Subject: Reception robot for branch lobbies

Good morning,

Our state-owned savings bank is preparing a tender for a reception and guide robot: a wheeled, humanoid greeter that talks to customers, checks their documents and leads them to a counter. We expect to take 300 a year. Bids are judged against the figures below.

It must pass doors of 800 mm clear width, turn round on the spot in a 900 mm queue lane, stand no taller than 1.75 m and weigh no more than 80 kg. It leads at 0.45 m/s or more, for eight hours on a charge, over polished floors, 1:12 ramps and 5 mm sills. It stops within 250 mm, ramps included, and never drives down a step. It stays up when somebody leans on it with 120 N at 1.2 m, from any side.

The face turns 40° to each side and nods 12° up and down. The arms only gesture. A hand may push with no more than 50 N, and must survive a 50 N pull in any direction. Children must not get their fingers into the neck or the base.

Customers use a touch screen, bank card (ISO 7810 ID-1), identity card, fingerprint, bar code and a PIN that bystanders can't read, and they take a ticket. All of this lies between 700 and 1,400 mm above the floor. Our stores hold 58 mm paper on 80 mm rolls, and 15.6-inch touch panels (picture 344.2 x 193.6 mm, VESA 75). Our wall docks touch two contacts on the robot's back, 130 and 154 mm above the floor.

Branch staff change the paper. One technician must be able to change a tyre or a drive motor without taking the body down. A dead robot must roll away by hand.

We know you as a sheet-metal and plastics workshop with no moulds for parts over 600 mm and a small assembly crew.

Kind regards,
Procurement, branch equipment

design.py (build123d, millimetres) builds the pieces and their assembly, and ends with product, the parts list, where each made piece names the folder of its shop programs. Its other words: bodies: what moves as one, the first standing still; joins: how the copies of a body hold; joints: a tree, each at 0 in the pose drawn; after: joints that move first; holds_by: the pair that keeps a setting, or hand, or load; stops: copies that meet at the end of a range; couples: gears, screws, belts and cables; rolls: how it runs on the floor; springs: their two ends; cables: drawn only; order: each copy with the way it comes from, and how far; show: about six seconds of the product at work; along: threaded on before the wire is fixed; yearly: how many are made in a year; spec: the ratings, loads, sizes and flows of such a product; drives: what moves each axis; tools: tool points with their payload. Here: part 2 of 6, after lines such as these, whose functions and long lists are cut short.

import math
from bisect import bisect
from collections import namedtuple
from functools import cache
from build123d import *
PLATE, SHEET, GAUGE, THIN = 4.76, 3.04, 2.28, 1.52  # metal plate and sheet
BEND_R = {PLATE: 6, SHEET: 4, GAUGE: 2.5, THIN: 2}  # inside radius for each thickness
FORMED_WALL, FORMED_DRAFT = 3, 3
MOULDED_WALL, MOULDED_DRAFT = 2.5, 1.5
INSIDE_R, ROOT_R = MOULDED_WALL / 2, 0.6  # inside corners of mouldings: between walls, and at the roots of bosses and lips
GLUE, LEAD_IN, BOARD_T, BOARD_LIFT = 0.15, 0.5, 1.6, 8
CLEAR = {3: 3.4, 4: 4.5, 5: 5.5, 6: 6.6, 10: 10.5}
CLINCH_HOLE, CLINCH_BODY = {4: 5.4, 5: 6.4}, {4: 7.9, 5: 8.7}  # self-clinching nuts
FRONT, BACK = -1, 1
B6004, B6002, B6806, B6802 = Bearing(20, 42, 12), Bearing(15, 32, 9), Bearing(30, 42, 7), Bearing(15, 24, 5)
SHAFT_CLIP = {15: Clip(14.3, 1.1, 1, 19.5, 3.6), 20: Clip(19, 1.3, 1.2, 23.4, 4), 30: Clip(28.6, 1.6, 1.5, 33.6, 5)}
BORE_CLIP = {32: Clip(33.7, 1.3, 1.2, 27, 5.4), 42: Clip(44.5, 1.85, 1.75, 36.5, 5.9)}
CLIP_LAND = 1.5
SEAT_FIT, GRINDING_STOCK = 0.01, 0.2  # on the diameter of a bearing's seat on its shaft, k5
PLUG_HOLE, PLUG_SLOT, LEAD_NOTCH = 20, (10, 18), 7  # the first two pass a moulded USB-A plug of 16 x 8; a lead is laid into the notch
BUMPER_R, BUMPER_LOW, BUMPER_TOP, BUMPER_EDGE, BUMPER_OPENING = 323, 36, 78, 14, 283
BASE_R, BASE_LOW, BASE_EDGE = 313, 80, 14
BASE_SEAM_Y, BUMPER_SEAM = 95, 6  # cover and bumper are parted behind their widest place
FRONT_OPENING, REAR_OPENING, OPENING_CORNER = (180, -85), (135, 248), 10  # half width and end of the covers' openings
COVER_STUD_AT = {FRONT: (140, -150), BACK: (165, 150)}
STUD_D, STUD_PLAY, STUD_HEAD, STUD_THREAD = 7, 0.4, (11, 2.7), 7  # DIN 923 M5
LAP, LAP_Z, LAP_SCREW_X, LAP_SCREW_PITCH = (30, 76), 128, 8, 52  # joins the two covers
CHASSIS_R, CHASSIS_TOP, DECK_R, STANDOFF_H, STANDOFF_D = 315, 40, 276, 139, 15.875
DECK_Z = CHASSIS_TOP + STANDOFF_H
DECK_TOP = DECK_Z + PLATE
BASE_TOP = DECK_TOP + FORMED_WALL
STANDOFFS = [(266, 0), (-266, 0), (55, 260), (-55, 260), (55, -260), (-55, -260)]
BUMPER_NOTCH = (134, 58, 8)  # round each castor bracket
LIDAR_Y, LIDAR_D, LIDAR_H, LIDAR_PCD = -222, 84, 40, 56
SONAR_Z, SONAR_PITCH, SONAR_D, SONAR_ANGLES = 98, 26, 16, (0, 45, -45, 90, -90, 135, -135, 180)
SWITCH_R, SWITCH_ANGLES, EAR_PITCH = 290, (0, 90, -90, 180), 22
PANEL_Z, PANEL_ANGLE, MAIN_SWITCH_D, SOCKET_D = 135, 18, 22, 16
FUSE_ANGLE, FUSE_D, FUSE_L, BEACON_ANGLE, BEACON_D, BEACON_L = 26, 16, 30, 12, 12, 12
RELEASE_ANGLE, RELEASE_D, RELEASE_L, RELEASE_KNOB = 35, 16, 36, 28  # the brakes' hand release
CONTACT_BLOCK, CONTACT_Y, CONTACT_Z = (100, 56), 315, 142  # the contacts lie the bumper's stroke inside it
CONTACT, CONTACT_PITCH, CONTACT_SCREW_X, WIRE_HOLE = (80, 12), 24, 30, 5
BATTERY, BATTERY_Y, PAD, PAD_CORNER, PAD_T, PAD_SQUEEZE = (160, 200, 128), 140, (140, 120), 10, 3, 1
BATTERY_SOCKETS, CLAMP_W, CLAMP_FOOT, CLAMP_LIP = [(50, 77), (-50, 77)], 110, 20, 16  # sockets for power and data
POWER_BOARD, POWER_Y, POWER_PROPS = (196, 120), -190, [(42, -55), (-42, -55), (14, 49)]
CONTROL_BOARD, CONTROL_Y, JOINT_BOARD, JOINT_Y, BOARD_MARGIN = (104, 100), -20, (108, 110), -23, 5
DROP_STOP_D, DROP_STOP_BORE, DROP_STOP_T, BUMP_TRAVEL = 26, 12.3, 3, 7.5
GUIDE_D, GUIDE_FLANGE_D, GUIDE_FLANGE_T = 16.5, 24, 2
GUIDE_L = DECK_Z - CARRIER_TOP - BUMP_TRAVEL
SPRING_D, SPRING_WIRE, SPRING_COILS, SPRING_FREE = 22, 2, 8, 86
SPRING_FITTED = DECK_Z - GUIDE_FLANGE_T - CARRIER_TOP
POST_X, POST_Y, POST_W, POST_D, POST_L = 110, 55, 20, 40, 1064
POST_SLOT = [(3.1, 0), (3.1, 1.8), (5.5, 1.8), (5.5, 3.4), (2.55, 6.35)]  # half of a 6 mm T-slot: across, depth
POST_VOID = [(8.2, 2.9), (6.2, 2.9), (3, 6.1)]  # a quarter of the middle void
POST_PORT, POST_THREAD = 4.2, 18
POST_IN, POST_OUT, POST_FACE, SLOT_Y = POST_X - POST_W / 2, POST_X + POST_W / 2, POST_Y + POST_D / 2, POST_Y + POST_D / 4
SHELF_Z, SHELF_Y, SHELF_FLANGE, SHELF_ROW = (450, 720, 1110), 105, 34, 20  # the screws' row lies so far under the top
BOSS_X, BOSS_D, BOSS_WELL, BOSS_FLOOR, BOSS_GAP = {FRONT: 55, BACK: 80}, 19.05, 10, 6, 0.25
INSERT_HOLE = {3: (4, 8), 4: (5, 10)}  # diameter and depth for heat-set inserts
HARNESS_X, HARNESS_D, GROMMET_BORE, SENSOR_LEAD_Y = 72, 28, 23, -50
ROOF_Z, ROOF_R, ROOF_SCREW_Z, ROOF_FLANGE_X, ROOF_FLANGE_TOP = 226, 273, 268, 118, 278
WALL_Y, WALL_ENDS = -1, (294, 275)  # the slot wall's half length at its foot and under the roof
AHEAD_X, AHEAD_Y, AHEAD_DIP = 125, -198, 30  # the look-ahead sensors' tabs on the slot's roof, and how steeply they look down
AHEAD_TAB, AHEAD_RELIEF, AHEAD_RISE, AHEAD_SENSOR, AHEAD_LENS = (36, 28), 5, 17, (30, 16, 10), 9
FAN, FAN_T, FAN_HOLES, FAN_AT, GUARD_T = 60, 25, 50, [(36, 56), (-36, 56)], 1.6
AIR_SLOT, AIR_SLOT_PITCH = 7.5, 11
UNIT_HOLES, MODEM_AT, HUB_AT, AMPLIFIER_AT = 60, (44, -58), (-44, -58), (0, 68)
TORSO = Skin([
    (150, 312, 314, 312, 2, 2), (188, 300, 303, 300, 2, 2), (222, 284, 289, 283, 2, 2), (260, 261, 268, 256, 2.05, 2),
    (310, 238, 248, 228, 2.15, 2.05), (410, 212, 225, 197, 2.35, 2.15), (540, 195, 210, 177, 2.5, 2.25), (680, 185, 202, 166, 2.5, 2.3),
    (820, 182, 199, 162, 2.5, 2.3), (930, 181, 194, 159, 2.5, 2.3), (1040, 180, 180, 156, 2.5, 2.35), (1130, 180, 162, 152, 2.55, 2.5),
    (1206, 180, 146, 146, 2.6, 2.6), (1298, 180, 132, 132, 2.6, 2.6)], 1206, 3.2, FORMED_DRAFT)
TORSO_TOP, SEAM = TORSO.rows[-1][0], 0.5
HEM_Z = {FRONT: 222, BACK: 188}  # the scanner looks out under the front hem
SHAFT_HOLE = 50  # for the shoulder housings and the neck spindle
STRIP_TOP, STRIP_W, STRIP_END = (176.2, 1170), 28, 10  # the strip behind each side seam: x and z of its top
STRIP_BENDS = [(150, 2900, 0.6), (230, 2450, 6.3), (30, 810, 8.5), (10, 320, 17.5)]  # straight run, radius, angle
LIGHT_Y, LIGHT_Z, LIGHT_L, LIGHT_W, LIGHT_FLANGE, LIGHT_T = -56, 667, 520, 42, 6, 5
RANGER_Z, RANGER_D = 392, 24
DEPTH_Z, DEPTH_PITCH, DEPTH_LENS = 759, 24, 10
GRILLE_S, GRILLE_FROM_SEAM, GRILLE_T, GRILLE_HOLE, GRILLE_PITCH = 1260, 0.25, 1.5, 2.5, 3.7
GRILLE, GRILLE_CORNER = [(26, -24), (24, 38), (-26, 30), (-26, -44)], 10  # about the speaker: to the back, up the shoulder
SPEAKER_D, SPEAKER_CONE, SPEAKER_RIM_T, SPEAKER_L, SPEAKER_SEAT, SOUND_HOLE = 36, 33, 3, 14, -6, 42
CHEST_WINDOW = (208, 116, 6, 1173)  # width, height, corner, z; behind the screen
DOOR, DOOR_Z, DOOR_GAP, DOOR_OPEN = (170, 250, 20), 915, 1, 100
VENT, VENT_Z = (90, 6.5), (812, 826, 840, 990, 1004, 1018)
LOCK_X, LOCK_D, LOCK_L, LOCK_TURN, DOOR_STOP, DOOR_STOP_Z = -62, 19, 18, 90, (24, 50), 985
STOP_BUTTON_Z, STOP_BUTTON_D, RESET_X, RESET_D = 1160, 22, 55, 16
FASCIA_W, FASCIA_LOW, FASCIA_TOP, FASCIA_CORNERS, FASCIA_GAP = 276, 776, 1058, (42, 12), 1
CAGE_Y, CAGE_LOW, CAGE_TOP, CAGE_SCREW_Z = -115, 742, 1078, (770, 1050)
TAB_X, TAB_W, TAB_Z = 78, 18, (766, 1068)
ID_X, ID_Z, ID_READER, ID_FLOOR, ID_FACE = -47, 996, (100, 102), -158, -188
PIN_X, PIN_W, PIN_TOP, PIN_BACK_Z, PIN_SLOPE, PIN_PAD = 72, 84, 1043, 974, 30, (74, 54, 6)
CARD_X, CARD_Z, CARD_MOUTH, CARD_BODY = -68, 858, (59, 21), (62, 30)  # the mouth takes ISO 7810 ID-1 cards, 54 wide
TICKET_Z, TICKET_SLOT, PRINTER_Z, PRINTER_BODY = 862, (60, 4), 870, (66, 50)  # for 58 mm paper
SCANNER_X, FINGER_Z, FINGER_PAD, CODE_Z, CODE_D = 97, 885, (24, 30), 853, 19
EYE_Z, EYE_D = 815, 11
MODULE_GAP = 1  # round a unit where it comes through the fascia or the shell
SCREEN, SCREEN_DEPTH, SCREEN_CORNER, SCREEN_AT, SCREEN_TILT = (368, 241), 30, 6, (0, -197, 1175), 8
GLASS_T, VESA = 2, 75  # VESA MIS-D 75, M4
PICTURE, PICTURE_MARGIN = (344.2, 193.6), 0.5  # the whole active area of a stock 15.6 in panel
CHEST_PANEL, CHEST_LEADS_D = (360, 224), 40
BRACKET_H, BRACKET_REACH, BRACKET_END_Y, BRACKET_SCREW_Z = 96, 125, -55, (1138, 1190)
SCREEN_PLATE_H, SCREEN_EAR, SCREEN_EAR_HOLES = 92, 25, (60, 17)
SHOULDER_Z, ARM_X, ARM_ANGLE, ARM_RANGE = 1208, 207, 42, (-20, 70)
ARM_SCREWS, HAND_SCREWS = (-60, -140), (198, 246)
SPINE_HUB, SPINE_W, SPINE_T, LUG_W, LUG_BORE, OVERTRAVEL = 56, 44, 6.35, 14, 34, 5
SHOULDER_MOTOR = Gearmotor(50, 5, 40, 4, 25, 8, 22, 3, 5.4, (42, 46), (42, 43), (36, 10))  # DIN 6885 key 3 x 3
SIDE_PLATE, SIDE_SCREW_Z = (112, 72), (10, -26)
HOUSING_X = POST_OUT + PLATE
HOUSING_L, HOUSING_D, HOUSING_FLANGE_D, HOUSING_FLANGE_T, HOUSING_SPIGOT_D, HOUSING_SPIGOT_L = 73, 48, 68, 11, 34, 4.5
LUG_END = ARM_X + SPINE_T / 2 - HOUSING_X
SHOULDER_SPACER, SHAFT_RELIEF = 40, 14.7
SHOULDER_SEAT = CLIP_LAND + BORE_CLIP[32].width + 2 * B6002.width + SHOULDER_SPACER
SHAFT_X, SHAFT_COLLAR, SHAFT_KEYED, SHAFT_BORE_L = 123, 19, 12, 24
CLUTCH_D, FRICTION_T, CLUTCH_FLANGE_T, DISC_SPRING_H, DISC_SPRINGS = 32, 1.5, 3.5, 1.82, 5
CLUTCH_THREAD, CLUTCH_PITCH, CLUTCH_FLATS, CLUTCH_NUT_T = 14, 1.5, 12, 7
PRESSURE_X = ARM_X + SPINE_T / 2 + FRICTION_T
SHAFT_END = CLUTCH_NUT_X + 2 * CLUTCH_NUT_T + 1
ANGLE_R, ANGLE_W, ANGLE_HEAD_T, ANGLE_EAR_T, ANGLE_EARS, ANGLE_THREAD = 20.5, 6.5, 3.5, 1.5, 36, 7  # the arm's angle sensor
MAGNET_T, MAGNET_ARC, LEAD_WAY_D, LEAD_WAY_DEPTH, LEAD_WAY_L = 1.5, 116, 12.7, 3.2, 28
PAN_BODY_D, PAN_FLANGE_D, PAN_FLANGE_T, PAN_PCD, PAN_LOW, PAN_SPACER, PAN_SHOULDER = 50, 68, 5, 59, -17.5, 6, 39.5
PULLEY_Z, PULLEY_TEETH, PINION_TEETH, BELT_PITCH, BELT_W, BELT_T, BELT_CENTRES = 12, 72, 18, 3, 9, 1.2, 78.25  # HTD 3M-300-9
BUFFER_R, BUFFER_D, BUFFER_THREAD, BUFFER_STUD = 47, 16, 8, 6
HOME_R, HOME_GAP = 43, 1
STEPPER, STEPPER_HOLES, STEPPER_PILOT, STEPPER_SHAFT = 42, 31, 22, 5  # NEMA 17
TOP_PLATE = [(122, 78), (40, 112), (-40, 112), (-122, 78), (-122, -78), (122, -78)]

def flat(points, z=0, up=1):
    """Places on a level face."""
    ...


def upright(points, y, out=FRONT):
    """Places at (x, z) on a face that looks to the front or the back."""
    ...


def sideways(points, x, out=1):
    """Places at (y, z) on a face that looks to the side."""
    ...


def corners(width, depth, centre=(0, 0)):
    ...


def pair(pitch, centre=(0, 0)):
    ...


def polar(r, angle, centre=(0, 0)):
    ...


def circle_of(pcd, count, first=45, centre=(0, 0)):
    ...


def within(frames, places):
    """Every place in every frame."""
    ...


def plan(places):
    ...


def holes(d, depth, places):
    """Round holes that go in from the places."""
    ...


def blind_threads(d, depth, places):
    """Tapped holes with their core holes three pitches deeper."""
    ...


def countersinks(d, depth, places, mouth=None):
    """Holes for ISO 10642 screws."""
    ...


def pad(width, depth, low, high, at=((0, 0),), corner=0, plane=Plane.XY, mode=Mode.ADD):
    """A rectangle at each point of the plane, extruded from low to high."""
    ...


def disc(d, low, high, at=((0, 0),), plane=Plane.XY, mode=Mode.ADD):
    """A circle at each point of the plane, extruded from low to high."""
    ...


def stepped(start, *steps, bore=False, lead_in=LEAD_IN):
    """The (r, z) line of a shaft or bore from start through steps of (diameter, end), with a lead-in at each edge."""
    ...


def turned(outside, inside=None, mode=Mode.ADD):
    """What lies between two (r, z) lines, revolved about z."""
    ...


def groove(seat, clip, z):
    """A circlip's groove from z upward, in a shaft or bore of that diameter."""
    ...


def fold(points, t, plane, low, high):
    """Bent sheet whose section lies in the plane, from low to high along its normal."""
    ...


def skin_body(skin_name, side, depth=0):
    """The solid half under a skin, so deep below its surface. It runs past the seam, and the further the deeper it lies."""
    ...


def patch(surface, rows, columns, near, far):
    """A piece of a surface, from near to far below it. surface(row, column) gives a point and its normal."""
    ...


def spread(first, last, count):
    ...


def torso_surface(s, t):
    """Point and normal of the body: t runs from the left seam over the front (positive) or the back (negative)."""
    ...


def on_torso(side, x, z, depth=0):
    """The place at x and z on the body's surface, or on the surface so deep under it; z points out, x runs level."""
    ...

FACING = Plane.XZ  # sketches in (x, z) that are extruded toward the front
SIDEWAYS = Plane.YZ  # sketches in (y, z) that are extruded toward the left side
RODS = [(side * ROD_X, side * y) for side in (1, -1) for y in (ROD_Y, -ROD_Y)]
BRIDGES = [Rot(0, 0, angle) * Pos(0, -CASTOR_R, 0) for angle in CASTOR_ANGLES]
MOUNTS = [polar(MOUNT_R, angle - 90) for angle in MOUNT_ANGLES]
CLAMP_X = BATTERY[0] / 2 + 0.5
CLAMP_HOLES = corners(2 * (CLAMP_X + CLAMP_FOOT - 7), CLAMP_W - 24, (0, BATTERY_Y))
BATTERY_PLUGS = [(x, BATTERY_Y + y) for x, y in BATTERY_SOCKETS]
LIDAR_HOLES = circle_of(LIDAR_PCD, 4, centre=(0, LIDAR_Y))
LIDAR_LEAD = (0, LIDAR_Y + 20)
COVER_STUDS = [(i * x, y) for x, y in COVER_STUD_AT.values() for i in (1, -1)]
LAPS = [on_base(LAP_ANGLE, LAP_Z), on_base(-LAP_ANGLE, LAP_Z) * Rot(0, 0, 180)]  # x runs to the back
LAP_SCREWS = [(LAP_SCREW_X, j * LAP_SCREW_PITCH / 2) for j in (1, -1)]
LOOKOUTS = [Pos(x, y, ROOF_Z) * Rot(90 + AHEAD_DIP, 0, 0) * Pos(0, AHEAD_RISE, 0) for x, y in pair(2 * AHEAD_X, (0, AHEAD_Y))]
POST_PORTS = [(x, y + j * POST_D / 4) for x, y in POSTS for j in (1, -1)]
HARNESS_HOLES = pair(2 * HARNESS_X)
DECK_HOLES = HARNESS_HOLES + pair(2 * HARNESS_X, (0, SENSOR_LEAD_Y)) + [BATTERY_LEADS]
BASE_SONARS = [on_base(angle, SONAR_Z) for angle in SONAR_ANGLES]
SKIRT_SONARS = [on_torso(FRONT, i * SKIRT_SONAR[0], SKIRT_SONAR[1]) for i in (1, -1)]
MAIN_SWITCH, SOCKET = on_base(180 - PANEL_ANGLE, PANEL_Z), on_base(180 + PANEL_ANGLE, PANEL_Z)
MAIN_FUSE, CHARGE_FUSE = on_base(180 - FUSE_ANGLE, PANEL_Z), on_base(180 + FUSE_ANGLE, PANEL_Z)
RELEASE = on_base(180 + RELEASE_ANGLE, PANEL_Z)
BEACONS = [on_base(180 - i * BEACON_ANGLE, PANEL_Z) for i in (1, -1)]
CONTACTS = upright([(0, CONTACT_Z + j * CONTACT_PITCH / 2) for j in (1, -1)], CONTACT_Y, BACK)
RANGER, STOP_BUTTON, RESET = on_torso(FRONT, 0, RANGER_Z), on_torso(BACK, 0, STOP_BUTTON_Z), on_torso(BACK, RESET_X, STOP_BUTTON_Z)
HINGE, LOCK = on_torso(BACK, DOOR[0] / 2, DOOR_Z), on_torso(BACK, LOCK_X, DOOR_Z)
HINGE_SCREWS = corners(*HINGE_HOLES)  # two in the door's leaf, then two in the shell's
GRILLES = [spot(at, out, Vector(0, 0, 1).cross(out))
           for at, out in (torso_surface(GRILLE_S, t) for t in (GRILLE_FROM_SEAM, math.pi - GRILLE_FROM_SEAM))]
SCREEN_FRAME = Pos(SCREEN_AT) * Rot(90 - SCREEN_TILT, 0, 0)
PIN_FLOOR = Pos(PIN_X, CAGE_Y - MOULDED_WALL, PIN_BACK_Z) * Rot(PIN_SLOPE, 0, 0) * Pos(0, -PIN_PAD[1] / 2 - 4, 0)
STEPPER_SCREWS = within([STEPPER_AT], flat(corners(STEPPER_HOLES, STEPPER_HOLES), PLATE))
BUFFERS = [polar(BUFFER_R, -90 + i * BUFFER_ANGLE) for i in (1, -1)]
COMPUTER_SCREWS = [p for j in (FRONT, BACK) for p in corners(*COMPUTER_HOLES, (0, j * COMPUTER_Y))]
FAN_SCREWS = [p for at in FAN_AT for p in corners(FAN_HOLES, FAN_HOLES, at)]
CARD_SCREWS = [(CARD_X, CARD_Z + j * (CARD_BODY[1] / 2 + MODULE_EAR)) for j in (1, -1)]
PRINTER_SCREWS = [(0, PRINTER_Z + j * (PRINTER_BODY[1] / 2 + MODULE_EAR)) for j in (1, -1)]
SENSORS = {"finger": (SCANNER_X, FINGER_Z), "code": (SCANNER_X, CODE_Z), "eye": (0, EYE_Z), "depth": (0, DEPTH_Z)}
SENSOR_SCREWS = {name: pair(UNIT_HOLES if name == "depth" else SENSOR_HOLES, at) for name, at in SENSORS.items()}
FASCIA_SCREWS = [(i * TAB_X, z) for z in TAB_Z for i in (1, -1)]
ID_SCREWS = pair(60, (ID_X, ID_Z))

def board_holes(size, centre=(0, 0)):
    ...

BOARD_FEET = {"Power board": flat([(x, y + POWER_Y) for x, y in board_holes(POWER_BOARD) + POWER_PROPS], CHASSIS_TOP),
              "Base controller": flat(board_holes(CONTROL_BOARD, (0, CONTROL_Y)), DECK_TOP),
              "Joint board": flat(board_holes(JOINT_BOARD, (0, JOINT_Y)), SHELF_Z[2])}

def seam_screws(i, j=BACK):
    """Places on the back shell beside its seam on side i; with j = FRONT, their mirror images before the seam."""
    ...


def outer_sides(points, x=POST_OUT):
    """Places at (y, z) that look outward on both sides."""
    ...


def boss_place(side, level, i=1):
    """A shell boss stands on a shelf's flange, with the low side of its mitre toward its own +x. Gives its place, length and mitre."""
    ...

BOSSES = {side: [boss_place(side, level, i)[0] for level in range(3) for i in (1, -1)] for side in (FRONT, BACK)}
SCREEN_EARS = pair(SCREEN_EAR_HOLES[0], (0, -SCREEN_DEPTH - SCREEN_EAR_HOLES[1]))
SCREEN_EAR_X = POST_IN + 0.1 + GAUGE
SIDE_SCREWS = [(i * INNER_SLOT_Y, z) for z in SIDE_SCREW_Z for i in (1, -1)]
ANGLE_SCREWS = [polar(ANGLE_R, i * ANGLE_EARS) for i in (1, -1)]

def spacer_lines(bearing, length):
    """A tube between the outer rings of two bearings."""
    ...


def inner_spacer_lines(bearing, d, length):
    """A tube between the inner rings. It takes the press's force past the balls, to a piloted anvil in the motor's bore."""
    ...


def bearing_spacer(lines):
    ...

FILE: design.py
GUIDE_OUTSIDE = stepped(0, (GUIDE_D, GUIDE_L - GUIDE_FLANGE_T), (GUIDE_FLANGE_D, GUIDE_L), lead_in=0.3)
GUIDE_INSIDE = stepped(0, (12.8, GUIDE_L), bore=True, lead_in=0.3)


def make_spring_guide():
    """Seats the spring under the deck; its nose stops the carrier."""
    with BuildPart() as guide:
        turned(GUIDE_OUTSIDE, GUIDE_INSIDE)
    return guide.part


def washer(outside, inside, t):
    with BuildPart() as ring:
        with BuildSketch():
            Circle(outside / 2)
            Circle(inside / 2, mode=Mode.SUBTRACT)
        extrude(amount=t)
    return ring.part


def make_drop_stop():
    return washer(DROP_STOP_D, DROP_STOP_BORE, DROP_STOP_T)


def make_wheel_spring():
    return washer(SPRING_D, SPRING_D - 2 * SPRING_WIRE, SPRING_FITTED)


def make_battery_clamp():
    """A saddle over the battery with a lip at each end; z = 0 is the chassis plate's top."""
    top, foot, end = BATTERY[2] + PAD_T - PAD_SQUEEZE, CLAMP_X + CLAMP_FOOT, BATTERY[1] / 2 + 0.5
    with BuildPart() as clamp:
        fold([(-foot, 0), (-CLAMP_X, 0), (-CLAMP_X, top), (CLAMP_X, top), (CLAMP_X, 0), (foot, 0)], THIN, FACING, -BATTERY_Y - CLAMP_W / 2,
             -BATTERY_Y + CLAMP_W / 2)
        lips = [(BATTERY_Y - end, top - CLAMP_LIP), (BATTERY_Y - end, top), (BATTERY_Y + end, top), (BATTERY_Y + end, top - CLAMP_LIP)]
        fold(lips, THIN, SIDEWAYS, BEND_R[THIN] - CLAMP_X, CLAMP_X - BEND_R[THIN])
        pad(30, 22, top, top + THIN, BATTERY_PLUGS, 5, mode=Mode.SUBTRACT)
        holes(CLEAR[5], THIN, flat(CLAMP_HOLES, THIN))
    return clamp.part


def make_battery_pad():
    with BuildPart() as foam:
        pad(*PAD, 0, PAD_T, corner=PAD_CORNER)
    return foam.part


def make_deck():
    """The battery and its clamp lift out through it. The guide rods' upper ends find their places in plain holes."""
    with BuildPart() as deck:
        with BuildSketch(Plane.XY.offset(-PLATE)):
            Circle(DECK_R)
            with Locations(*DECK_HOLES):
                Circle(HARNESS_D / 2, mode=Mode.SUBTRACT)
            with Locations(LIDAR_LEAD):
                Circle(PLUG_HOLE / 2, mode=Mode.SUBTRACT)
            with Locations((0, BATTERY_Y)):
                RectangleRounded(BATTERY[0] + 6, BATTERY[1] + 8, 4, mode=Mode.SUBTRACT)
                RectangleRounded(2 * (CLAMP_X + CLAMP_FOOT) + 5, CLAMP_W + 6, 4, mode=Mode.SUBTRACT)
        extrude(amount=PLATE)
        countersinks(5, PLATE, flat(STANDOFFS))
        holes(CLEAR[5], PLATE, flat(POST_PORTS + RODS))
        holes(CLEAR[3], PLATE, flat(LIDAR_HOLES))
        holes(5, PLATE, flat(COVER_STUDS))
        holes(3, PLATE, flat(plan(BOARD_FEET["Base controller"])))
    return deck.part


def tub(r, low, top, edge, depth=0, past=0):
    """A drafted drum with a round upper edge, so deep below its surface; r is its radius at low."""
    lean = math.tan(math.radians(FORMED_DRAFT))
    r -= depth * math.hypot(1, lean)
    with BuildPart() as drum:
        with BuildSketch(Plane.XZ) as section:
            Polygon((0, low - past), (r + past * lean, low - past), (r - (top - depth - low) * lean, top - depth), (0, top - depth), align=None)
            fillet(section.vertices().group_by(Axis.Y)[-1].sort_by(Axis.X)[-1], edge - depth)
        revolve(axis=Axis.Z)
    return drum.part


BUMPER_TUB, BASE_TUB = (BUMPER_R, BUMPER_LOW, BUMPER_TOP, BUMPER_EDGE), (BASE_R, BASE_LOW, BASE_TOP, BASE_EDGE)


def bumper_opening():
    with BuildSketch() as opening:
        Circle(BUMPER_OPENING)
        with Locations(*BRIDGES):
            RectangleRounded(*BUMPER_NOTCH)
        with Locations((0, BASE_SEAM_Y / 2)):  # the front bumper's ends pass the standoffs
            RectangleRounded(2 * BUMPER_OPENING - 10, BASE_SEAM_Y + BUMPER_SEAM, 5)
    return opening.face()


def tub_part(sizes, side, gap):
    """What lies before or behind the base's seam of a formed drum."""
    with BuildPart() as part:
        add(tub(*sizes))
        add(tub(*sizes, FORMED_WALL, 1), mode=Mode.SUBTRACT)
        split(bisect_by=Plane((0, BASE_SEAM_Y + side * gap / 2, 0), z_dir=(0, side, 0)))
    return part.part


def on_side(side, places):
    """The places before or behind the base's seam."""
    return [place for place in places if side * (place.position.Y - BASE_SEAM_Y) > 0]


def bumper(side):
    """Floats on four rubber mounts and presses the bumper switches. With the cover off, it lifts over the chassis and draws away."""
    with BuildPart() as ring:
        add(tub_part(BUMPER_TUB, side, BUMPER_SEAM))
        add(prism(bumper_opening(), Plane.XY, BUMPER_TOP - FORMED_WALL - 1, BUMPER_TOP + 1), mode=Mode.SUBTRACT)
        holes(CLEAR[5], FORMED_WALL, on_side(side, flat(MOUNTS, BUMPER_TOP)))
    return ring.part


def make_bumper():
    return bumper(FRONT)


def make_rear_bumper():
    return bumper(BACK)


def jig(d, places, lift=2, depth=10):
    """Holes through a curved wall as (diameter, depth, places): each starts a little above its place."""
    return d, depth, [place * Pos(0, 0, lift) for place in places]


def base_wall_holes(side):
    rows = [jig(SONAR_D, within(on_side(side, BASE_SONARS), flat(pair(SONAR_PITCH))))]
    if side == FRONT:
        return rows
    return rows + [jig(MAIN_SWITCH_D + 0.5, [MAIN_SWITCH]), jig(SOCKET_D + 0.5, [SOCKET]), jig(FUSE_D + 0.5, [MAIN_FUSE, CHARGE_FUSE]),
                   jig(RELEASE_D + 0.5, [RELEASE]), jig(BEACON_D, BEACONS), jig(WIRE_HOLE, CONTACTS, -2, 10),
                   jig(CLEAR[4], within(LAPS, flat(LAP_SCREWS)))]


def base_opening(side):
    """Open toward the seam: round the frame and the battery or the scanner, with a slot for each stud."""
    (half, end), (stud_x, stud_y) = FRONT_OPENING if side == FRONT else REAR_OPENING, COVER_STUD_AT[side]
    mouth = BASE_SEAM_Y - 2 * side * OPENING_CORNER
    with BuildSketch() as opening:
        with Locations((0, (mouth + end) / 2)):
            RectangleRounded(2 * half, abs(end - mouth), OPENING_CORNER)
        with Locations(*pair(2 * stud_x, (0, (BASE_SEAM_Y + stud_y) / 2))):
            SlotCenterToCenter(abs(stud_y - BASE_SEAM_Y), STUD_D + STUD_PLAY, rotation=90)
        if side == FRONT:
            with Locations((0, LIDAR_Y / 2)):
                SlotCenterToCenter(-LIDAR_Y, LIDAR_D + 2, rotation=90)
        else:
            with Locations((0, BASE_SEAM_Y)):
                RectangleRounded(2 * (stud_x + 2 * OPENING_CORNER), 2 * OPENING_CORNER, OPENING_CORNER / 2)
        edge = end if side == FRONT else BASE_SEAM_Y + OPENING_CORNER
        fillet([v for v in opening.vertices() if abs(v.Y - edge) < 0.01 and abs(v.X) < stud_x + STUD_D], OPENING_CORNER / 2)  # lead-ins
    return opening.face()


def base_cover(side):
    """Slides in between the deck and the skirt, under the heads of two studs, and comes off without the shells."""
    with BuildPart() as cover:
        add(tub_part(BASE_TUB, side, SEAM))
        add(prism(base_opening(side), Plane.XY, DECK_Z, BASE_TOP + 1), mode=Mode.SUBTRACT)
        for row in base_wall_holes(side):
            holes(*row)
    return cover.part


def make_base_cover():
    return base_cover(FRONT)


def make_rear_base_cover():
    return base_cover(BACK)


def make_cover_lap():
    """Bonded into an end of the front cover; the rear cover is screwed to it."""
    with BuildPart() as lap:
        pad(*LAP, -SHEET, 0, corner=3)
        holes(4, SHEET, flat(LAP_SCREWS))
    return lap.part


def make_contact_block():
    """Insulates the dock contacts; its back is hollowed to the base cover."""
    with BuildPart() as block:
        pad(*CONTACT_BLOCK, -CONTACT_Y, 24 - CONTACT_Y, [(0, CONTACT_Z)], 8, FACING)
        chamfer(block.faces().sort_by(Axis.Y)[-1].edges(), LEAD_IN)
        add(tub(*BASE_TUB, -GLUE), mode=Mode.SUBTRACT)
        holes(*INSERT_HOLE[3], within(CONTACTS, flat(pair(2 * CONTACT_SCREW_X))))
        holes(WIRE_HOLE, 24, CONTACTS)
    return block.part


def make_charge_contact():
    with BuildPart() as contact:
        with BuildSketch():
            SlotOverall(*CONTACT)
        extrude(amount=SHEET)
        countersinks(3, SHEET, flat(pair(2 * CONTACT_SCREW_X), SHEET))
    return contact.part


def bare_board(size):
    with BuildPart() as board:
        pad(*size, 0, BOARD_T)
        holes(3.2, BOARD_T, flat(board_holes(size), BOARD_T))
    return board.part


def make_power_board():
    with BuildPart() as board:
        add(bare_board(POWER_BOARD))
        holes(3.2, BOARD_T, flat(POWER_PROPS, BOARD_T))
    return board.part


def make_base_controller():
    return bare_board(CONTROL_BOARD)


def make_joint_board():
    return bare_board(JOINT_BOARD)


# ======================================================================== Frame

def post_section():
    """Outline and void of the 20 x 40 T-slot profile."""
    w, d, slot = POST_W / 2, POST_D / 2, [(-a, depth) for a, depth in POST_SLOT] + POST_SLOT[::-1]
    half = [(w, 0.5 - d), *((w - depth, y + a) for y in (-d / 2, d / 2) for a, depth in slot), (w, d - 0.5), (w - 0.5, d),
            *((-a, d - depth) for a, depth in slot), (0.5 - w, d)]
    void = POST_VOID + [(-x, y) for x, y in POST_VOID[::-1]]
    return half + [(-x, -y) for x, y in half], void + [(-x, -y) for x, y in void]


def post_cross_holes():
    """Shelves, cage, screen bracket and shoulder plates are bolted through these, which set their heights. The outer slot lies toward +y."""
    outer = [*(z - SHELF_ROW for z in SHELF_Z), *CAGE_SCREW_Z, *BRACKET_SCREW_Z]
    return sideways([(POST_D / 4, z - DECK_TOP) for z in outer] + [(-POST_D / 4, SHOULDER_Z + z - DECK_TOP) for z in SIDE_SCREW_Z], POST_W / 2)


def make_post():
    ports = [(0, POST_D / 4), (0, -POST_D / 4)]
    outline, void = post_section()
    with BuildPart() as post:
        with BuildSketch():
            Polygon(*outline, align=None)
            Polygon(*void, align=None, mode=Mode.SUBTRACT)
            with Locations(*ports):
                Circle(POST_PORT / 2, mode=Mode.SUBTRACT)
        extrude(amount=POST_L)
        holes(5, POST_THREAD, flat(ports, POST_L) + flat(ports, 0, -1))
        holes(CLEAR[5], POST_W, post_cross_holes())
    return post.part


def shelf(units, fans=(), tapped=()):
    """A tray between the posts with its top at z = 0. The shells' bosses seat on its front and rear flanges."""
    flat_x, low, row = POST_IN - BEND_R[SHEET] - SHEET, -SHELF_FLANGE, -SHELF_ROW
    with BuildPart() as tray:
        fold([(POST_IN, low), (POST_IN, 0), (-POST_IN, 0), (-POST_IN, low)], SHEET, FACING, -POST_FACE, POST_FACE)
        fold([(SHELF_Y, low), (SHELF_Y, 0), (-SHELF_Y, 0), (-SHELF_Y, low)], SHEET, SIDEWAYS, -flat_x, flat_x)
        holes(CLINCH_HOLE[5], SHEET, outer_sides(pair(2 * SLOT_Y, (0, row)), POST_IN))
        holes(CLEAR[4], SHEET, upright(pair(2 * BOSS_X[FRONT], (0, row)), -SHELF_Y))
        holes(10, SHEET, upright(pair(2 * BOSS_X[FRONT], (0, row)), SHELF_Y, BACK))  # lets a driver through to the front screws
        holes(CLINCH_HOLE[4], SHEET, upright(pair(2 * BOSS_X[BACK], (0, row)), SHELF_Y, BACK))
        holes(HARNESS_D, SHEET, flat(HARNESS_HOLES))
        holes(CLEAR[3], SHEET, flat(units))
        if fans:
            with BuildSketch():  # too narrow for a finger
                for x, y in fans:
                    for row in (k * AIR_SLOT_PITCH for k in range(-2, 3)):
                        with Locations((x, y + row)):
                            SlotOverall(round(2 * math.sqrt((FAN / 2 - 2) ** 2 - row ** 2)), AIR_SLOT)
            extrude(amount=-SHEET, mode=Mode.SUBTRACT)
        if tapped:
            holes(3, SHEET, flat(tapped))
    return tray.part


def make_lower_shelf():
    return shelf(COMPUTER_SCREWS)


def make_middle_shelf():
    return shelf(pair(UNIT_HOLES, MODEM_AT) + pair(UNIT_HOLES, HUB_AT), FAN_AT, FAN_SCREWS)


def make_upper_shelf():
    return shelf(pair(UNIT_HOLES, AMPLIFIER_AT), tapped=board_holes(JOINT_BOARD, (0, JOINT_Y)))


def make_slot_roof():
    """Lies over the scanner's slot; its flange stands up, and is screwed to the front posts through the slot's wall.
    Two tabs hold the look-ahead sensors, which see the floor between the hem and the base cover."""
    back, root = POST_FACE + GAUGE, AHEAD_Y + AHEAD_RELIEF
    tab = [polar(AHEAD_TAB[1], 90 + AHEAD_DIP, (AHEAD_Y, ROOF_Z)), (AHEAD_Y, ROOF_Z), (root, ROOF_Z)]
    relief = back + GAUGE + BEND_R[GAUGE] + 3
    with BuildPart() as roof:
        with BuildSketch(Plane.XY.offset(ROOF_Z)):
            Circle(ROOF_R)
            split(bisect_by=FACING.offset(-WALL_Y))
            Rectangle(2 * POST_OUT + 2, 2 * relief, mode=Mode.SUBTRACT)
            with Locations(*pair(2 * AHEAD_X, (0, root))):
                Rectangle(AHEAD_TAB[0] + 2 * AHEAD_RELIEF, ROOF_R, align=(Align.CENTER, Align.MAX), mode=Mode.SUBTRACT)
        extrude(amount=GAUGE)
        for x in (AHEAD_X, -AHEAD_X):
            fold(tab, GAUGE, SIDEWAYS, x - AHEAD_TAB[0] / 2, x + AHEAD_TAB[0] / 2)
        holes(AHEAD_LENS + 1, GAUGE, LOOKOUTS)
        holes(CLEAR[3], GAUGE, within(LOOKOUTS, flat(pair(EAR_PITCH))))
        fold([(-relief, ROOF_Z), (-back, ROOF_Z), (-back, ROOF_FLANGE_TOP)], GAUGE, SIDEWAYS, -ROOF_FLANGE_X, ROOF_FLANGE_X)
        holes(CLEAR[5], GAUGE, upright(pair(2 * POST_X, (0, ROOF_SCREW_Z)), -back, BACK))
    return roof.part


def make_slot_wall():
    """Runs round the front posts and out to the back shell's edges, so that no finger gets in through the scanner's slot."""
    (foot, head), leg, low, high = WALL_ENDS, POST_OUT + BEND_R[GAUGE], BASE_TOP + 1, ROOF_Z - 0.5
    line = [(foot, WALL_Y), (leg, WALL_Y), (leg, -POST_FACE)]
    half = [(foot, low), (foot, low + 3), (head, high), (ROOF_FLANGE_X, high), (ROOF_FLANGE_X, ROOF_FLANGE_TOP)]
    with BuildPart() as wall:
        fold(line + [(-x, y) for x, y in line[::-1]], GAUGE, Plane.XY, low, ROOF_FLANGE_TOP)
        with BuildSketch(FACING):
            Polygon(*half, *((-x, z) for x, z in half[::-1]), align=None)
        extrude(amount=POST_FACE + GAUGE, mode=Mode.INTERSECT)
        holes(CLEAR[5], GAUGE, upright(pair(2 * POST_X, (0, ROOF_SCREW_Z)), -POST_FACE, BACK))
    return wall.part


def make_top_plate():
    with BuildPart() as plate:
        with BuildSketch(Plane.XY.offset(-PLATE)) as outline:
            Polygon(*TOP_PLATE, align=None)
            fillet(outline.vertices(), 8)
            Circle(PAN_BODY_D / 2 + 0.1, mode=Mode.SUBTRACT)
            with Locations((0, BELT_CENTRES)):  # the stepper slides to tension the belt
                SlotCenterToCenter(4, STEPPER_PILOT + 0.4, rotation=90, mode=Mode.SUBTRACT)
            with Locations(*plan(STEPPER_SCREWS)):
                SlotCenterToCenter(4, CLEAR[3], rotation=90, mode=Mode.SUBTRACT)
        extrude(amount=PLATE)
        holes(CLEAR[5], PLATE, flat(POST_PORTS))
        holes(8, PLATE, flat([(0, -HOME_R)]))
        holes(4, PLATE, flat(circle_of(PAN_PCD, 4)))
        holes(BUFFER_THREAD, PLATE, flat(BUFFERS))
    return plate.part


# ======================================================================== Body shells

def half_space(side, y, z):
    """All that lies beyond y on that side and above z."""
    return Solid.make_box(800, 400, 1400, Plane((-400, y if side == BACK else -y - 400, z)))


def fascia_outline(grow=0):
    with BuildSketch() as outline:
        with Locations((0, (FASCIA_LOW + FASCIA_TOP) / 2)):
            Rectangle(FASCIA_W + 2 * grow, FASCIA_TOP - FASCIA_LOW + 2 * grow)
        fillet(outline.vertices().group_by(Axis.Y)[0], FASCIA_CORNERS[0] + grow)
        fillet(outline.vertices().group_by(Axis.Y)[-1], FASCIA_CORNERS[1] + grow)
    return outline.face()


def light_outline(grow=0):
    with BuildSketch() as outline:
        with Locations((LIGHT_Y, LIGHT_Z)):
            SlotOverall(LIGHT_L + 2 * grow, LIGHT_W + 2 * grow, rotation=90)
    return outline.face()


def prism(outline, plane, low, high):
    return Solid.extrude(plane.offset(low) * outline, plane.z_dir * (high - low))

def shell_holes(side):
    """What the drill jig cuts in the front or back shell."""
    shafts = [place for i in (1, -1) for place in sideways([(0, SHOULDER_Z)], i * TORSO.rows[-1][1], i)] + flat([(0, 0)], TORSO_TOP)
    rows = [jig(SHAFT_HOLE, shafts, depth=14)]
    if side == FRONT:
        lenses = upright([(k * DEPTH_PITCH, DEPTH_Z) for k in (-1, 0, 1)], on_torso(FRONT, 0, DEPTH_Z).position.Y)
        return rows + [jig(SONAR_D, within(SKIRT_SONARS, flat(pair(SONAR_PITCH)))), jig(RANGER_D, [RANGER]), jig(DEPTH_LENS + 2 * MODULE_GAP, lenses),
                       jig(SOUND_HOLE, GRILLES, depth=14)]
    wells = [place * Pos(0, 0, boss_place(BACK, k // 2)[1]) for k, place in enumerate(BOSSES[BACK])]
    return rows + [jig(STOP_BUTTON_D + 0.5, [STOP_BUTTON]), jig(RESET_D + 0.5, [RESET]), jig(BOSS_WELL, wells, 10, 16),
                   jig(CLEAR[3], within([HINGE], flat(HINGE_SCREWS[2:])) + seam_screws(1) + seam_screws(-1))]


def body_shell(side, windows):
    with BuildPart() as shell:
        add(skin_body("torso", side) & half_space(side, SEAM, HEM_Z[side]))
        add(skin_body("torso", side, FORMED_WALL), mode=Mode.SUBTRACT)
        add(windows, mode=Mode.SUBTRACT)
        for row in shell_holes(side):
            holes(*row)
    return shell.part


def rounded(width, height, corner, z, grow=0):
    """A rounded rectangle on the centre line, in (x, z)."""
    with BuildSketch() as outline:
        with Locations((0, z)):
            RectangleRounded(width + 2 * grow, height + 2 * grow, corner + grow)
    return outline.face()


def make_front_shell():
    windows = [prism(outline, FACING, 60, 220) for outline in (fascia_outline(FASCIA_GAP), rounded(*CHEST_WINDOW))]
    return body_shell(FRONT, windows + [prism(light_outline(), SIDEWAYS, -240, 240)])


def make_back_shell():
    return body_shell(BACK, [prism(rounded(*DOOR, DOOR_Z, DOOR_GAP / 2), FACING, -200, -100)])


def strip_holes():
    """Both edges are tapped, so that one strip serves either side."""
    return [place * Pos(0, 0, -FORMED_WALL) for j in (FRONT, BACK) for place in seam_screws(1, j)]


def make_seam_strip():
    """Rolled to the body's side. It is bonded into the front shell with elastic adhesive; the back shell laps over it and is screwed to it."""
    with BuildPart() as strip:
        with BuildSketch(FACING):
            with BuildLine():
                ends = []
                for depth in (0, SHEET):
                    at, way = Vector(STRIP_TOP[0] - depth, STRIP_TOP[1]), Vector(0, -1)
                    for run, radius, angle in STRIP_BENDS:
                        bend = JernArc(Line(at, at + way * run) @ 1, way, radius + depth, angle)
                        at, way = bend @ 1, bend % 1
                    ends.append(Line(at, at + way * STRIP_END) @ 1)
                Line(*ends)
                Line(STRIP_TOP, (STRIP_TOP[0] - SHEET, STRIP_TOP[1]))
            make_face()
        extrude(amount=STRIP_W / 2, both=True)
        holes(3, 2 * SHEET, strip_holes())
    return strip.part


def door_patch():
    return patch(torso_surface, spread(DOOR_Z - 160, DOOR_Z + 160, 9), spread(-0.95, 0.95 - math.pi, 11), 0, FORMED_WALL)


def vent_outlines():
    with BuildSketch() as vents:
        with Locations(*((0, z) for z in VENT_Z)):
            SlotOverall(*VENT)
    return vents.faces()


@cache
def door_moulding():
    with BuildPart() as door:
        add(door_patch() & prism(rounded(*DOOR, DOOR_Z, -DOOR_GAP / 2), FACING, -200, -100))
        add([prism(vent, FACING, -200, -100) for vent in vent_outlines()], mode=Mode.SUBTRACT)
    return door.part


def door_holes():
    return [jig(LOCK_D + 0.5, [LOCK]), jig(CLEAR[3], within([HINGE], flat(HINGE_SCREWS[:2])))]


def make_rear_door():
    """Opens on the paper roll; the fans blow out through its slots."""
    with BuildPart() as door:
        add(door_moulding())
        for row in door_holes():
            holes(*row)
    return door.part


def make_door_stop():
    with BuildPart() as stop:
        pad(*DOOR_STOP, -FORMED_WALL, 0, corner=3)
    return stop.part


def shell_boss(side, level):
    """A rod whose mitred end is bonded to the shell while a jig with the shelves' holes holds its foot.
    A front one takes an insert; a rear one is a well for its screw."""
    _, length, mitre = boss_place(side, level)
    with BuildPart() as boss:
        disc(BOSS_D, 0, length + BOSS_D)
        split(bisect_by=Plane(Pos(0, 0, length) * Rot(0, mitre, 0)), keep=Keep.BOTTOM)
        if side == FRONT:
            holes(*INSERT_HOLE[4], flat([(0, 0)], 0, -1))
        else:
            holes(BOSS_WELL, length + BOSS_D, flat([(0, 0)], BOSS_FLOOR, -1))
            countersinks(4, BOSS_FLOOR, flat([(0, 0)], BOSS_FLOOR), BOSS_WELL)
    return boss.part


def make_lower_front_boss():
    return shell_boss(FRONT, 0)


def make_middle_front_boss():
    return shell_boss(FRONT, 1)


def make_upper_front_boss():
    return shell_boss(FRONT, 2)


def make_lower_back_boss():
    return shell_boss(BACK, 0)


def make_middle_back_boss():
    return shell_boss(BACK, 1)


def make_upper_back_boss():
    return shell_boss(BACK, 2)


def light_patch(near, far, margin=0):
    return patch(torso_surface, spread(LIGHT_Z - 300 - margin, LIGHT_Z + 300 + margin, 15), spread(0.07 - margin / 400, 0.56 + margin / 400, 7), near,
                 far)


@cache
def make_left_light_strip():
    """A diffuser that lies flush in the shell's slot; its flange is bonded from inside."""
    with BuildPart() as strip:
        add(light_patch(0, LIGHT_T) & prism(light_outline(LIGHT_FLANGE), SIDEWAYS, 140, 240))
        add(light_patch(-2, FORMED_WALL + GLUE, 8) - prism(light_outline(-0.4), SIDEWAYS, 140, 240), mode=Mode.SUBTRACT)
    return strip.part


def make_right_light_strip():
    with BuildPart() as strip:
        add(make_left_light_strip())
        mirror(about=Plane.YZ, mode=Mode.REPLACE)
    return strip.part


@cache
def make_left_speaker_grille():
    """Bonded on the shoulder before the seam. Its collar reaches through the shell and seals the speaker to the holes."""
    def skin(near, far):
        return GRILLES[0].inverse() * patch(torso_surface, spread(GRILLE_S - 66, GRILLE_S + 54, 16), spread(0.005, 0.9, 13), near, far)

    grid = [((i + j % 2 / 2) * GRILLE_PITCH, j * GRILLE_PITCH * math.sqrt(3) / 2) for i in range(-5, 6) for j in range(-5, 6)]
    with BuildPart() as collar:
        turned([(SOUND_HOLE / 2 - 0.5, SPEAKER_SEAT - SPEAKER_RIM_T), (SOUND_HOLE / 2 - 0.5, 2)],
               stepped(SPEAKER_SEAT - SPEAKER_RIM_T, (SPEAKER_D + 2 * GLUE, SPEAKER_SEAT), (SPEAKER_CONE, 2), bore=True))
        add(skin(-9, -GRILLE_T / 2), mode=Mode.SUBTRACT)
    with BuildPart() as grille:
        add(skin(-GRILLE_T - GLUE, -GLUE))
        with BuildSketch(Plane.XY.offset(5)) as outline:
            Polygon(*GRILLE, align=None)
            fillet(outline.vertices(), GRILLE_CORNER)
        extrude(amount=-40, mode=Mode.INTERSECT)
        add(collar.part)
        holes(GRILLE_HOLE, 20, flat([p for p in grid if math.hypot(*p) < (SPEAKER_CONE - GRILLE_HOLE) / 2], 5))
    return grille.part


def make_right_speaker_grille():
    with BuildPart() as grille:
        add(make_left_speaker_grille())
        mirror(about=Plane.YZ, mode=Mode.REPLACE)
    return grille.part


# ======================================================================== Service fascia and chest screen

def fascia_pockets(grow=0):
    """The rooms of the identity reader and of the PIN pad, which lies deep so that a bystander can't read it."""
    back, reach = MOULDED_WALL - CAGE_Y - grow, 90
    low = PIN_BACK_Z - grow * (1 / math.cos(math.radians(PIN_SLOPE)) - math.tan(math.radians(PIN_SLOPE)))
    with BuildPart() as pockets:
        for depth, z0, z1, wider in ((back, low, PIN_TOP + grow, 0),
                                     (back + reach, low - reach * math.tan(math.radians(PIN_SLOPE)), PIN_TOP + grow + 3, 6)):
            with BuildSketch(FACING.offset(depth)):
                with Locations((PIN_X, (z0 + z1) / 2)):
                    RectangleRounded(PIN_W + 2 * grow + wider, z1 - z0, 4 + grow)
        loft(ruled=True)
        with BuildSketch(FACING.offset(-ID_FLOOR - grow)):
            with Locations((ID_X, ID_Z)):
                RectangleRounded(ID_READER[0] + 1 + 2 * grow, ID_READER[1] + 1 + 2 * grow, 4 + grow)
        extrude(amount=50, taper=-MOULDED_DRAFT)
        fillet([edge for pocket in pockets.solids() for edge in pocket.faces().sort_by(Axis.Y)[-1].edges()], INSIDE_R + grow)
    return pockets.part


def fascia_body(depth=0, past=0):
    """The fascia as a solid, or the room so deep under its faces, which runs past its back."""
    with BuildPart() as solid:
        extrude(FACING.offset(-CAGE_Y - past) * fascia_outline(-depth), 100, dir=FACING.z_dir, taper=1)
        add(skin_body("torso", FRONT, depth), mode=Mode.INTERSECT)
        add(fascia_pockets(depth), mode=Mode.SUBTRACT)
    return solid.part


def fascia_room():
    """The hollow of the fascia, rounded where its face meets the rim and the pockets."""
    with BuildPart() as room:
        add(fascia_body(MOULDED_WALL, 1))
        fillet(room.faces().filter_by(GeomType.BSPLINE).sort_by(SortBy.AREA)[-1].edges(), INSIDE_R)
    return room.part


def pin_pad_holes():
    return [(CLEAR[3], 4, within([PIN_FLOOR], flat(pair(50), 0.5))), (PLUG_HOLE, 4, within([PIN_FLOOR], flat([(0, 0)], 0.5)))]


@cache
def fascia_moulding():
    with BuildPart() as fascia:
        add(fascia_body())
        for z, way in zip(TAB_Z, (1, -1)):
            pad(TAB_W, 20, -CAGE_Y, -CAGE_Y + MOULDED_WALL, pair(2 * TAB_X, (0, z + 2 * way)), 1, FACING)
            fillet(fascia.edges(Select.NEW).filter_by(Axis.X).group_by(Axis.Y)[0], INSIDE_R)
        add(fascia_room(), mode=Mode.SUBTRACT)
        with BuildSketch(FACING.offset(150)):
            with Locations((CARD_X, CARD_Z)):
                SlotOverall(CARD_MOUTH[0] + 2 * MODULE_GAP, CARD_MOUTH[1] + 2 * MODULE_GAP)
            with Locations((0, TICKET_Z)):
                SlotOverall(*TICKET_SLOT)
            with Locations((SCANNER_X, FINGER_Z)):
                RectangleRounded(FINGER_PAD[0] + 2 * MODULE_GAP, FINGER_PAD[1] + 2 * MODULE_GAP, 6 + MODULE_GAP)
            with Locations((SCANNER_X, CODE_Z)):
                Circle(CODE_D / 2 + MODULE_GAP)
            with Locations((0, EYE_Z)):
                Circle(EYE_D / 2 + MODULE_GAP)
            with Locations(*ID_SCREWS):
                Circle(CLEAR[3] / 2)
            with Locations((ID_X, ID_Z)):
                Circle(PLUG_HOLE / 2)
        extrude(amount=60, mode=Mode.SUBTRACT)
        holes(CLEAR[4], MOULDED_WALL, upright(FASCIA_SCREWS, CAGE_Y, BACK))
    return fascia.part


def make_fascia():
    with BuildPart() as fascia:
        add(fascia_moulding())
        for row in pin_pad_holes():
            holes(*row)
    return fascia.part


def make_module_cage():
    """Carries the fascia and the banking units; its wings are screwed to the front posts."""
    back = CAGE_Y + GAUGE
    with BuildPart() as cage:
        fold([(POST_OUT, -POST_Y), (POST_OUT, back), (-POST_OUT, back), (-POST_OUT, -POST_Y)], GAUGE, Plane.XY, CAGE_LOW, CAGE_TOP)
        with BuildSketch(FACING.offset(-back)):
            with Locations((CARD_X, CARD_Z)):
                RectangleRounded(CARD_BODY[0] + 1, CARD_BODY[1] + 1, 2)
            with Locations((0, PRINTER_Z)):
                RectangleRounded(PRINTER_BODY[0] + 1, PRINTER_BODY[1] + 1, 2)
            with Locations((ID_X, ID_Z)):  # keeps steel away from the reader's aerial
                RectangleRounded(90, 90, 10)
            with Locations((PIN_X, 940)):
                SlotOverall(50, 24)
            with Locations(*SENSORS.values()):  # for the sensors' plugs
                RectangleRounded(*PLUG_SLOT, 2)
        extrude(amount=GAUGE, mode=Mode.SUBTRACT)
        holes(CLEAR[3], GAUGE, upright(CARD_SCREWS + PRINTER_SCREWS + sum(SENSOR_SCREWS.values(), []), CAGE_Y))
        holes(CLINCH_HOLE[4], GAUGE, upright(FASCIA_SCREWS, CAGE_Y))
        holes(CLEAR[5], GAUGE, [place for i in (1, -1) for place in sideways([(-SLOT_Y, z) for z in CAGE_SCREW_Z], i * POST_OUT, -i)])
    return cage.part


def screen_body(depth=0, past=0):
    """The screen's housing as a solid, or the room so deep under its faces; z = 0 is the front."""
    with BuildPart() as solid:
        with BuildSketch(Plane.XY.offset(past)):
            RectangleRounded(SCREEN[0] - 2 * depth, SCREEN[1] - 2 * depth, SCREEN_CORNER - depth)
        extrude(amount=-(SCREEN_DEPTH - depth + past), taper=MOULDED_DRAFT)
        fillet(solid.faces().sort_by(Axis.Z)[0].edges(), 4.5 - depth)
    return solid.part


def make_screen_housing():
    with BuildPart() as housing:
        add(screen_body())
        add(screen_body(MOULDED_WALL, 1), mode=Mode.SUBTRACT)
        holes(CLEAR[4], MOULDED_WALL, flat(corners(VESA, VESA), -SCREEN_DEPTH, -1))
        holes(CHEST_LEADS_D, MOULDED_WALL, flat([(0, 0)], -SCREEN_DEPTH, -1))
    return housing.part


def make_screen_bezel():
    with BuildPart() as bezel:
        with BuildSketch(Plane.XY.offset(-GLASS_T)):
            RectangleRounded(SCREEN[0] - 2 * MOULDED_WALL - 0.8, SCREEN[1] - 2 * MOULDED_WALL - 0.8, SCREEN_CORNER - MOULDED_WALL)
            RectangleRounded(PICTURE[0] + 2 * PICTURE_MARGIN, PICTURE[1] + 2 * PICTURE_MARGIN, 1, mode=Mode.SUBTRACT)
        extrude(amount=GLASS_T)
    return bezel.part


def make_screen_plate():
    """Screwed to the display on the bench; its ears go over the bracket and take their screws from the sides."""
    web, end = -SCREEN_DEPTH, -SCREEN_DEPTH - SCREEN_EAR
    with BuildPart() as plate:
        fold([(SCREEN_EAR_X, end), (SCREEN_EAR_X, web), (-SCREEN_EAR_X, web), (-SCREEN_EAR_X, end)], GAUGE, FACING, -SCREEN_PLATE_H / 2,
             SCREEN_PLATE_H / 2)
        holes(CLEAR[4], GAUGE, flat(corners(VESA, VESA), web) + outer_sides(SCREEN_EARS, SCREEN_EAR_X))
        holes(CHEST_LEADS_D, GAUGE, flat([(0, 0)], web))
    return plate.part


def make_screen_bracket():
    """In the screen's frame: a web behind the screen plate, and two wings that reach between the front posts."""
    web, end = -SCREEN_DEPTH - GAUGE, -SCREEN_DEPTH - BRACKET_REACH
    with BuildPart() as bracket:
        fold([(POST_IN, end), (POST_IN, web), (-POST_IN, web), (-POST_IN, end)], GAUGE, FACING, -BRACKET_H / 2, BRACKET_H / 2)
        with BuildSketch(SIDEWAYS):  # the wings' lower edges clear the upper shelf
            Polygon((-BRACKET_H / 2, web - 20), (-BRACKET_H / 2, end), (16 - BRACKET_H / 2, end), align=None)
        extrude(amount=POST_IN, both=True, mode=Mode.SUBTRACT)
        split(bisect_by=Plane(SCREEN_FRAME.inverse() * upright([(0, 0)], BRACKET_END_Y)[0]))
        holes(9, GAUGE, flat(corners(VESA, VESA), web))  # for the heads of the display's screws
        holes(CHEST_LEADS_D, GAUGE, flat([(0, 0)], web))
        holes(4, GAUGE, outer_sides(SCREEN_EARS, POST_IN))
        holes(CLINCH_HOLE[5], GAUGE, within([SCREEN_FRAME.inverse()], outer_sides([(-SLOT_Y, z) for z in BRACKET_SCREW_Z], POST_IN)))
    return bracket.part


# ======================================================================== Shoulders and arms

def make_shoulder_plate():
    with BuildPart() as plate:
        pad(*SIDE_PLATE, 0, PLATE, corner=5)
        holes(HOUSING_SPIGOT_D + 0.2, PLATE, flat([(0, 0)], PLATE))
        holes(CLEAR[4], PLATE, flat(corners(SHOULDER_MOTOR.holes, SHOULDER_MOTOR.holes), PLATE))
        holes(CLEAR[5], PLATE, flat(SIDE_SCREWS, PLATE))
    return plate.part


HOUSING_OUTSIDE = stepped(-HOUSING_SPIGOT_L, (HOUSING_SPIGOT_D, 0), (HOUSING_FLANGE_D, HOUSING_FLANGE_T), (HOUSING_D, LUG_END))
HOUSING_INSIDE = stepped(-HOUSING_SPIGOT_L, (SHOULDER_MOTOR.pilot, HOUSING_L - SHOULDER_SEAT), (B6002.outside, HOUSING_L), (LUG_BORE, LUG_END),
                         bore=True)
HOUSING_GROOVE = (B6002.outside, BORE_CLIP[32], HOUSING_L - CLIP_LAND - BORE_CLIP[32].width)
LEAD_WAY_R = (HOUSING_D + LEAD_WAY_D) / 2 - LEAD_WAY_DEPTH


def make_shoulder_housing():
    """Its outer end is milled away but for a lug over the axis, which stops the arm. The angle sensor's lead lies in a flute under it."""
    with BuildPart() as housing:
        turned(HOUSING_OUTSIDE, HOUSING_INSIDE)
        groove(*HOUSING_GROOVE)
        holes(4, HOUSING_FLANGE_T, flat(corners(SHOULDER_MOTOR.holes, SHOULDER_MOTOR.holes), 0, -1))
        with BuildSketch(Plane.XY.offset(HOUSING_L)):
            Circle(HOUSING_D / 2 + 1)
            Rectangle(HOUSING_D, LUG_W, align=(Align.MAX, Align.CENTER), mode=Mode.SUBTRACT)
        extrude(amount=LUG_END - HOUSING_L, mode=Mode.SUBTRACT)
        holes(LEAD_WAY_D, LEAD_WAY_L, flat([(LEAD_WAY_R, 0)], HOUSING_L))
        blind_threads(3, ANGLE_THREAD, flat(ANGLE_SCREWS, HOUSING_L))
    return housing.part


SHAFT_SEAT = HOUSING_X + HOUSING_L - SHOULDER_SEAT - SHAFT_X  # where the inner bearing begins
SHAFT_FACE = ARM_X - SPINE_T / 2 - FRICTION_T - SHAFT_X  # the clutch's fixed face
SHAFT_STEP = PRESSURE_X - FRICTION_T / 2 - SHAFT_X  # where the flats begin
SHAFT_OUTSIDE = stepped(0, (B6002.bore + SEAT_FIT, SHAFT_SEAT + 2 * B6002.width + SHOULDER_SPACER), (SHAFT_COLLAR, SHAFT_FACE - CLUTCH_FLANGE_T),
                        (CLUTCH_D, SHAFT_FACE), (14.9, SHAFT_STEP), (CLUTCH_THREAD, SHAFT_END - SHAFT_X))
SHAFT_GROOVE = (B6002.bore, SHAFT_CLIP[15], SHAFT_SEAT - SHAFT_CLIP[15].width)
SHAFT_WAIST = [(d / 2, SHAFT_SEAT + B6002.width + z) for d, z in (  # relieved between the two seats
    (B6002.bore + 0.4, 0), (SHAFT_RELIEF, 2), (SHAFT_RELIEF, SHOULDER_SPACER - 2), (B6002.bore + 0.4, SHOULDER_SPACER))]


def make_shoulder_shaft():
    with BuildPart() as shaft:
        turned(SHAFT_OUTSIDE)
        groove(*SHAFT_GROOVE)
        turned(SHAFT_WAIST[::3], SHAFT_WAIST[1:3], Mode.SUBTRACT)
        turned(stepped(0, (SHOULDER_MOTOR.shaft, SHAFT_BORE_L), bore=True)[:2] + [(SHOULDER_MOTOR.shaft / 2, SHAFT_BORE_L)], mode=Mode.SUBTRACT)
        pad(SHOULDER_MOTOR.key_top, SHOULDER_MOTOR.key, 0, SHAFT_KEYED, [(SHOULDER_MOTOR.key_top / 2, 0)], mode=Mode.SUBTRACT)
        pad(CLUTCH_D, 4, SHAFT_STEP, SHAFT_END - SHAFT_X, [(0, j * (CLUTCH_FLATS / 2 + 2)) for j in (1, -1)], mode=Mode.SUBTRACT)
    return shaft.part


def make_shoulder_spacer():
    return bearing_spacer(spacer_lines(B6002, SHOULDER_SPACER))


def make_shoulder_inner_spacer():
    return bearing_spacer(inner_spacer_lines(B6002, SHAFT_COLLAR, SHOULDER_SPACER))


def make_friction_disc():
    return washer(CLUTCH_D, 15.8, FRICTION_T)


def make_pressure_plate():
    """Turns with the shaft on its flats, and spreads the springs' force over the outer friction disc."""
    with BuildSketch() as bore:
        Circle(CLUTCH_THREAD / 2 + 0.15)
        Rectangle(CLUTCH_D, CLUTCH_FLATS + 0.25, mode=Mode.INTERSECT)
    with BuildPart() as plate:
        disc(CLUTCH_D, 0, SHEET)
        extrude(bore.sketch, SHEET, mode=Mode.SUBTRACT)
    return plate.part


def make_arm_spine():
    """Runs along +x from the shoulder. The housing's lug stands in the notch of its hub."""
    middle, half = 180 + sum(ARM_RANGE) / 2, (ARM_RANGE[1] - ARM_RANGE[0]) / 2 + OVERTRAVEL
    apex = polar(-LUG_W / 2 / math.sin(math.radians(half)), middle)
    with BuildSketch() as notch:
        Polygon(apex, *(polar(SPINE_HUB, middle + k * half, apex) for k in (-1, 0, 1)), align=None)
        Circle(LUG_BORE / 2 - 0.5, mode=Mode.SUBTRACT)
    with BuildPart() as spine:
        with BuildSketch(Plane.XY.offset(-SPINE_T / 2)) as outline:
            Circle(SPINE_HUB / 2)
            with Locations((HAND_SCREWS[-1] / 2, 0)):
                SlotCenterToCenter(HAND_SCREWS[-1], SPINE_W)
            fillet(outline.vertices().filter_by_position(Axis.X, 10, SPINE_HUB / 2), 20)
            Circle(7.5, mode=Mode.SUBTRACT)
            add(notch.sketch, mode=Mode.SUBTRACT)
        extrude(amount=SPINE_T)
        holes(CLEAR[4], SPINE_T, flat([(abs(s), 0) for s in ARM_SCREWS + HAND_SCREWS], SPINE_T / 2))
    return spine.part
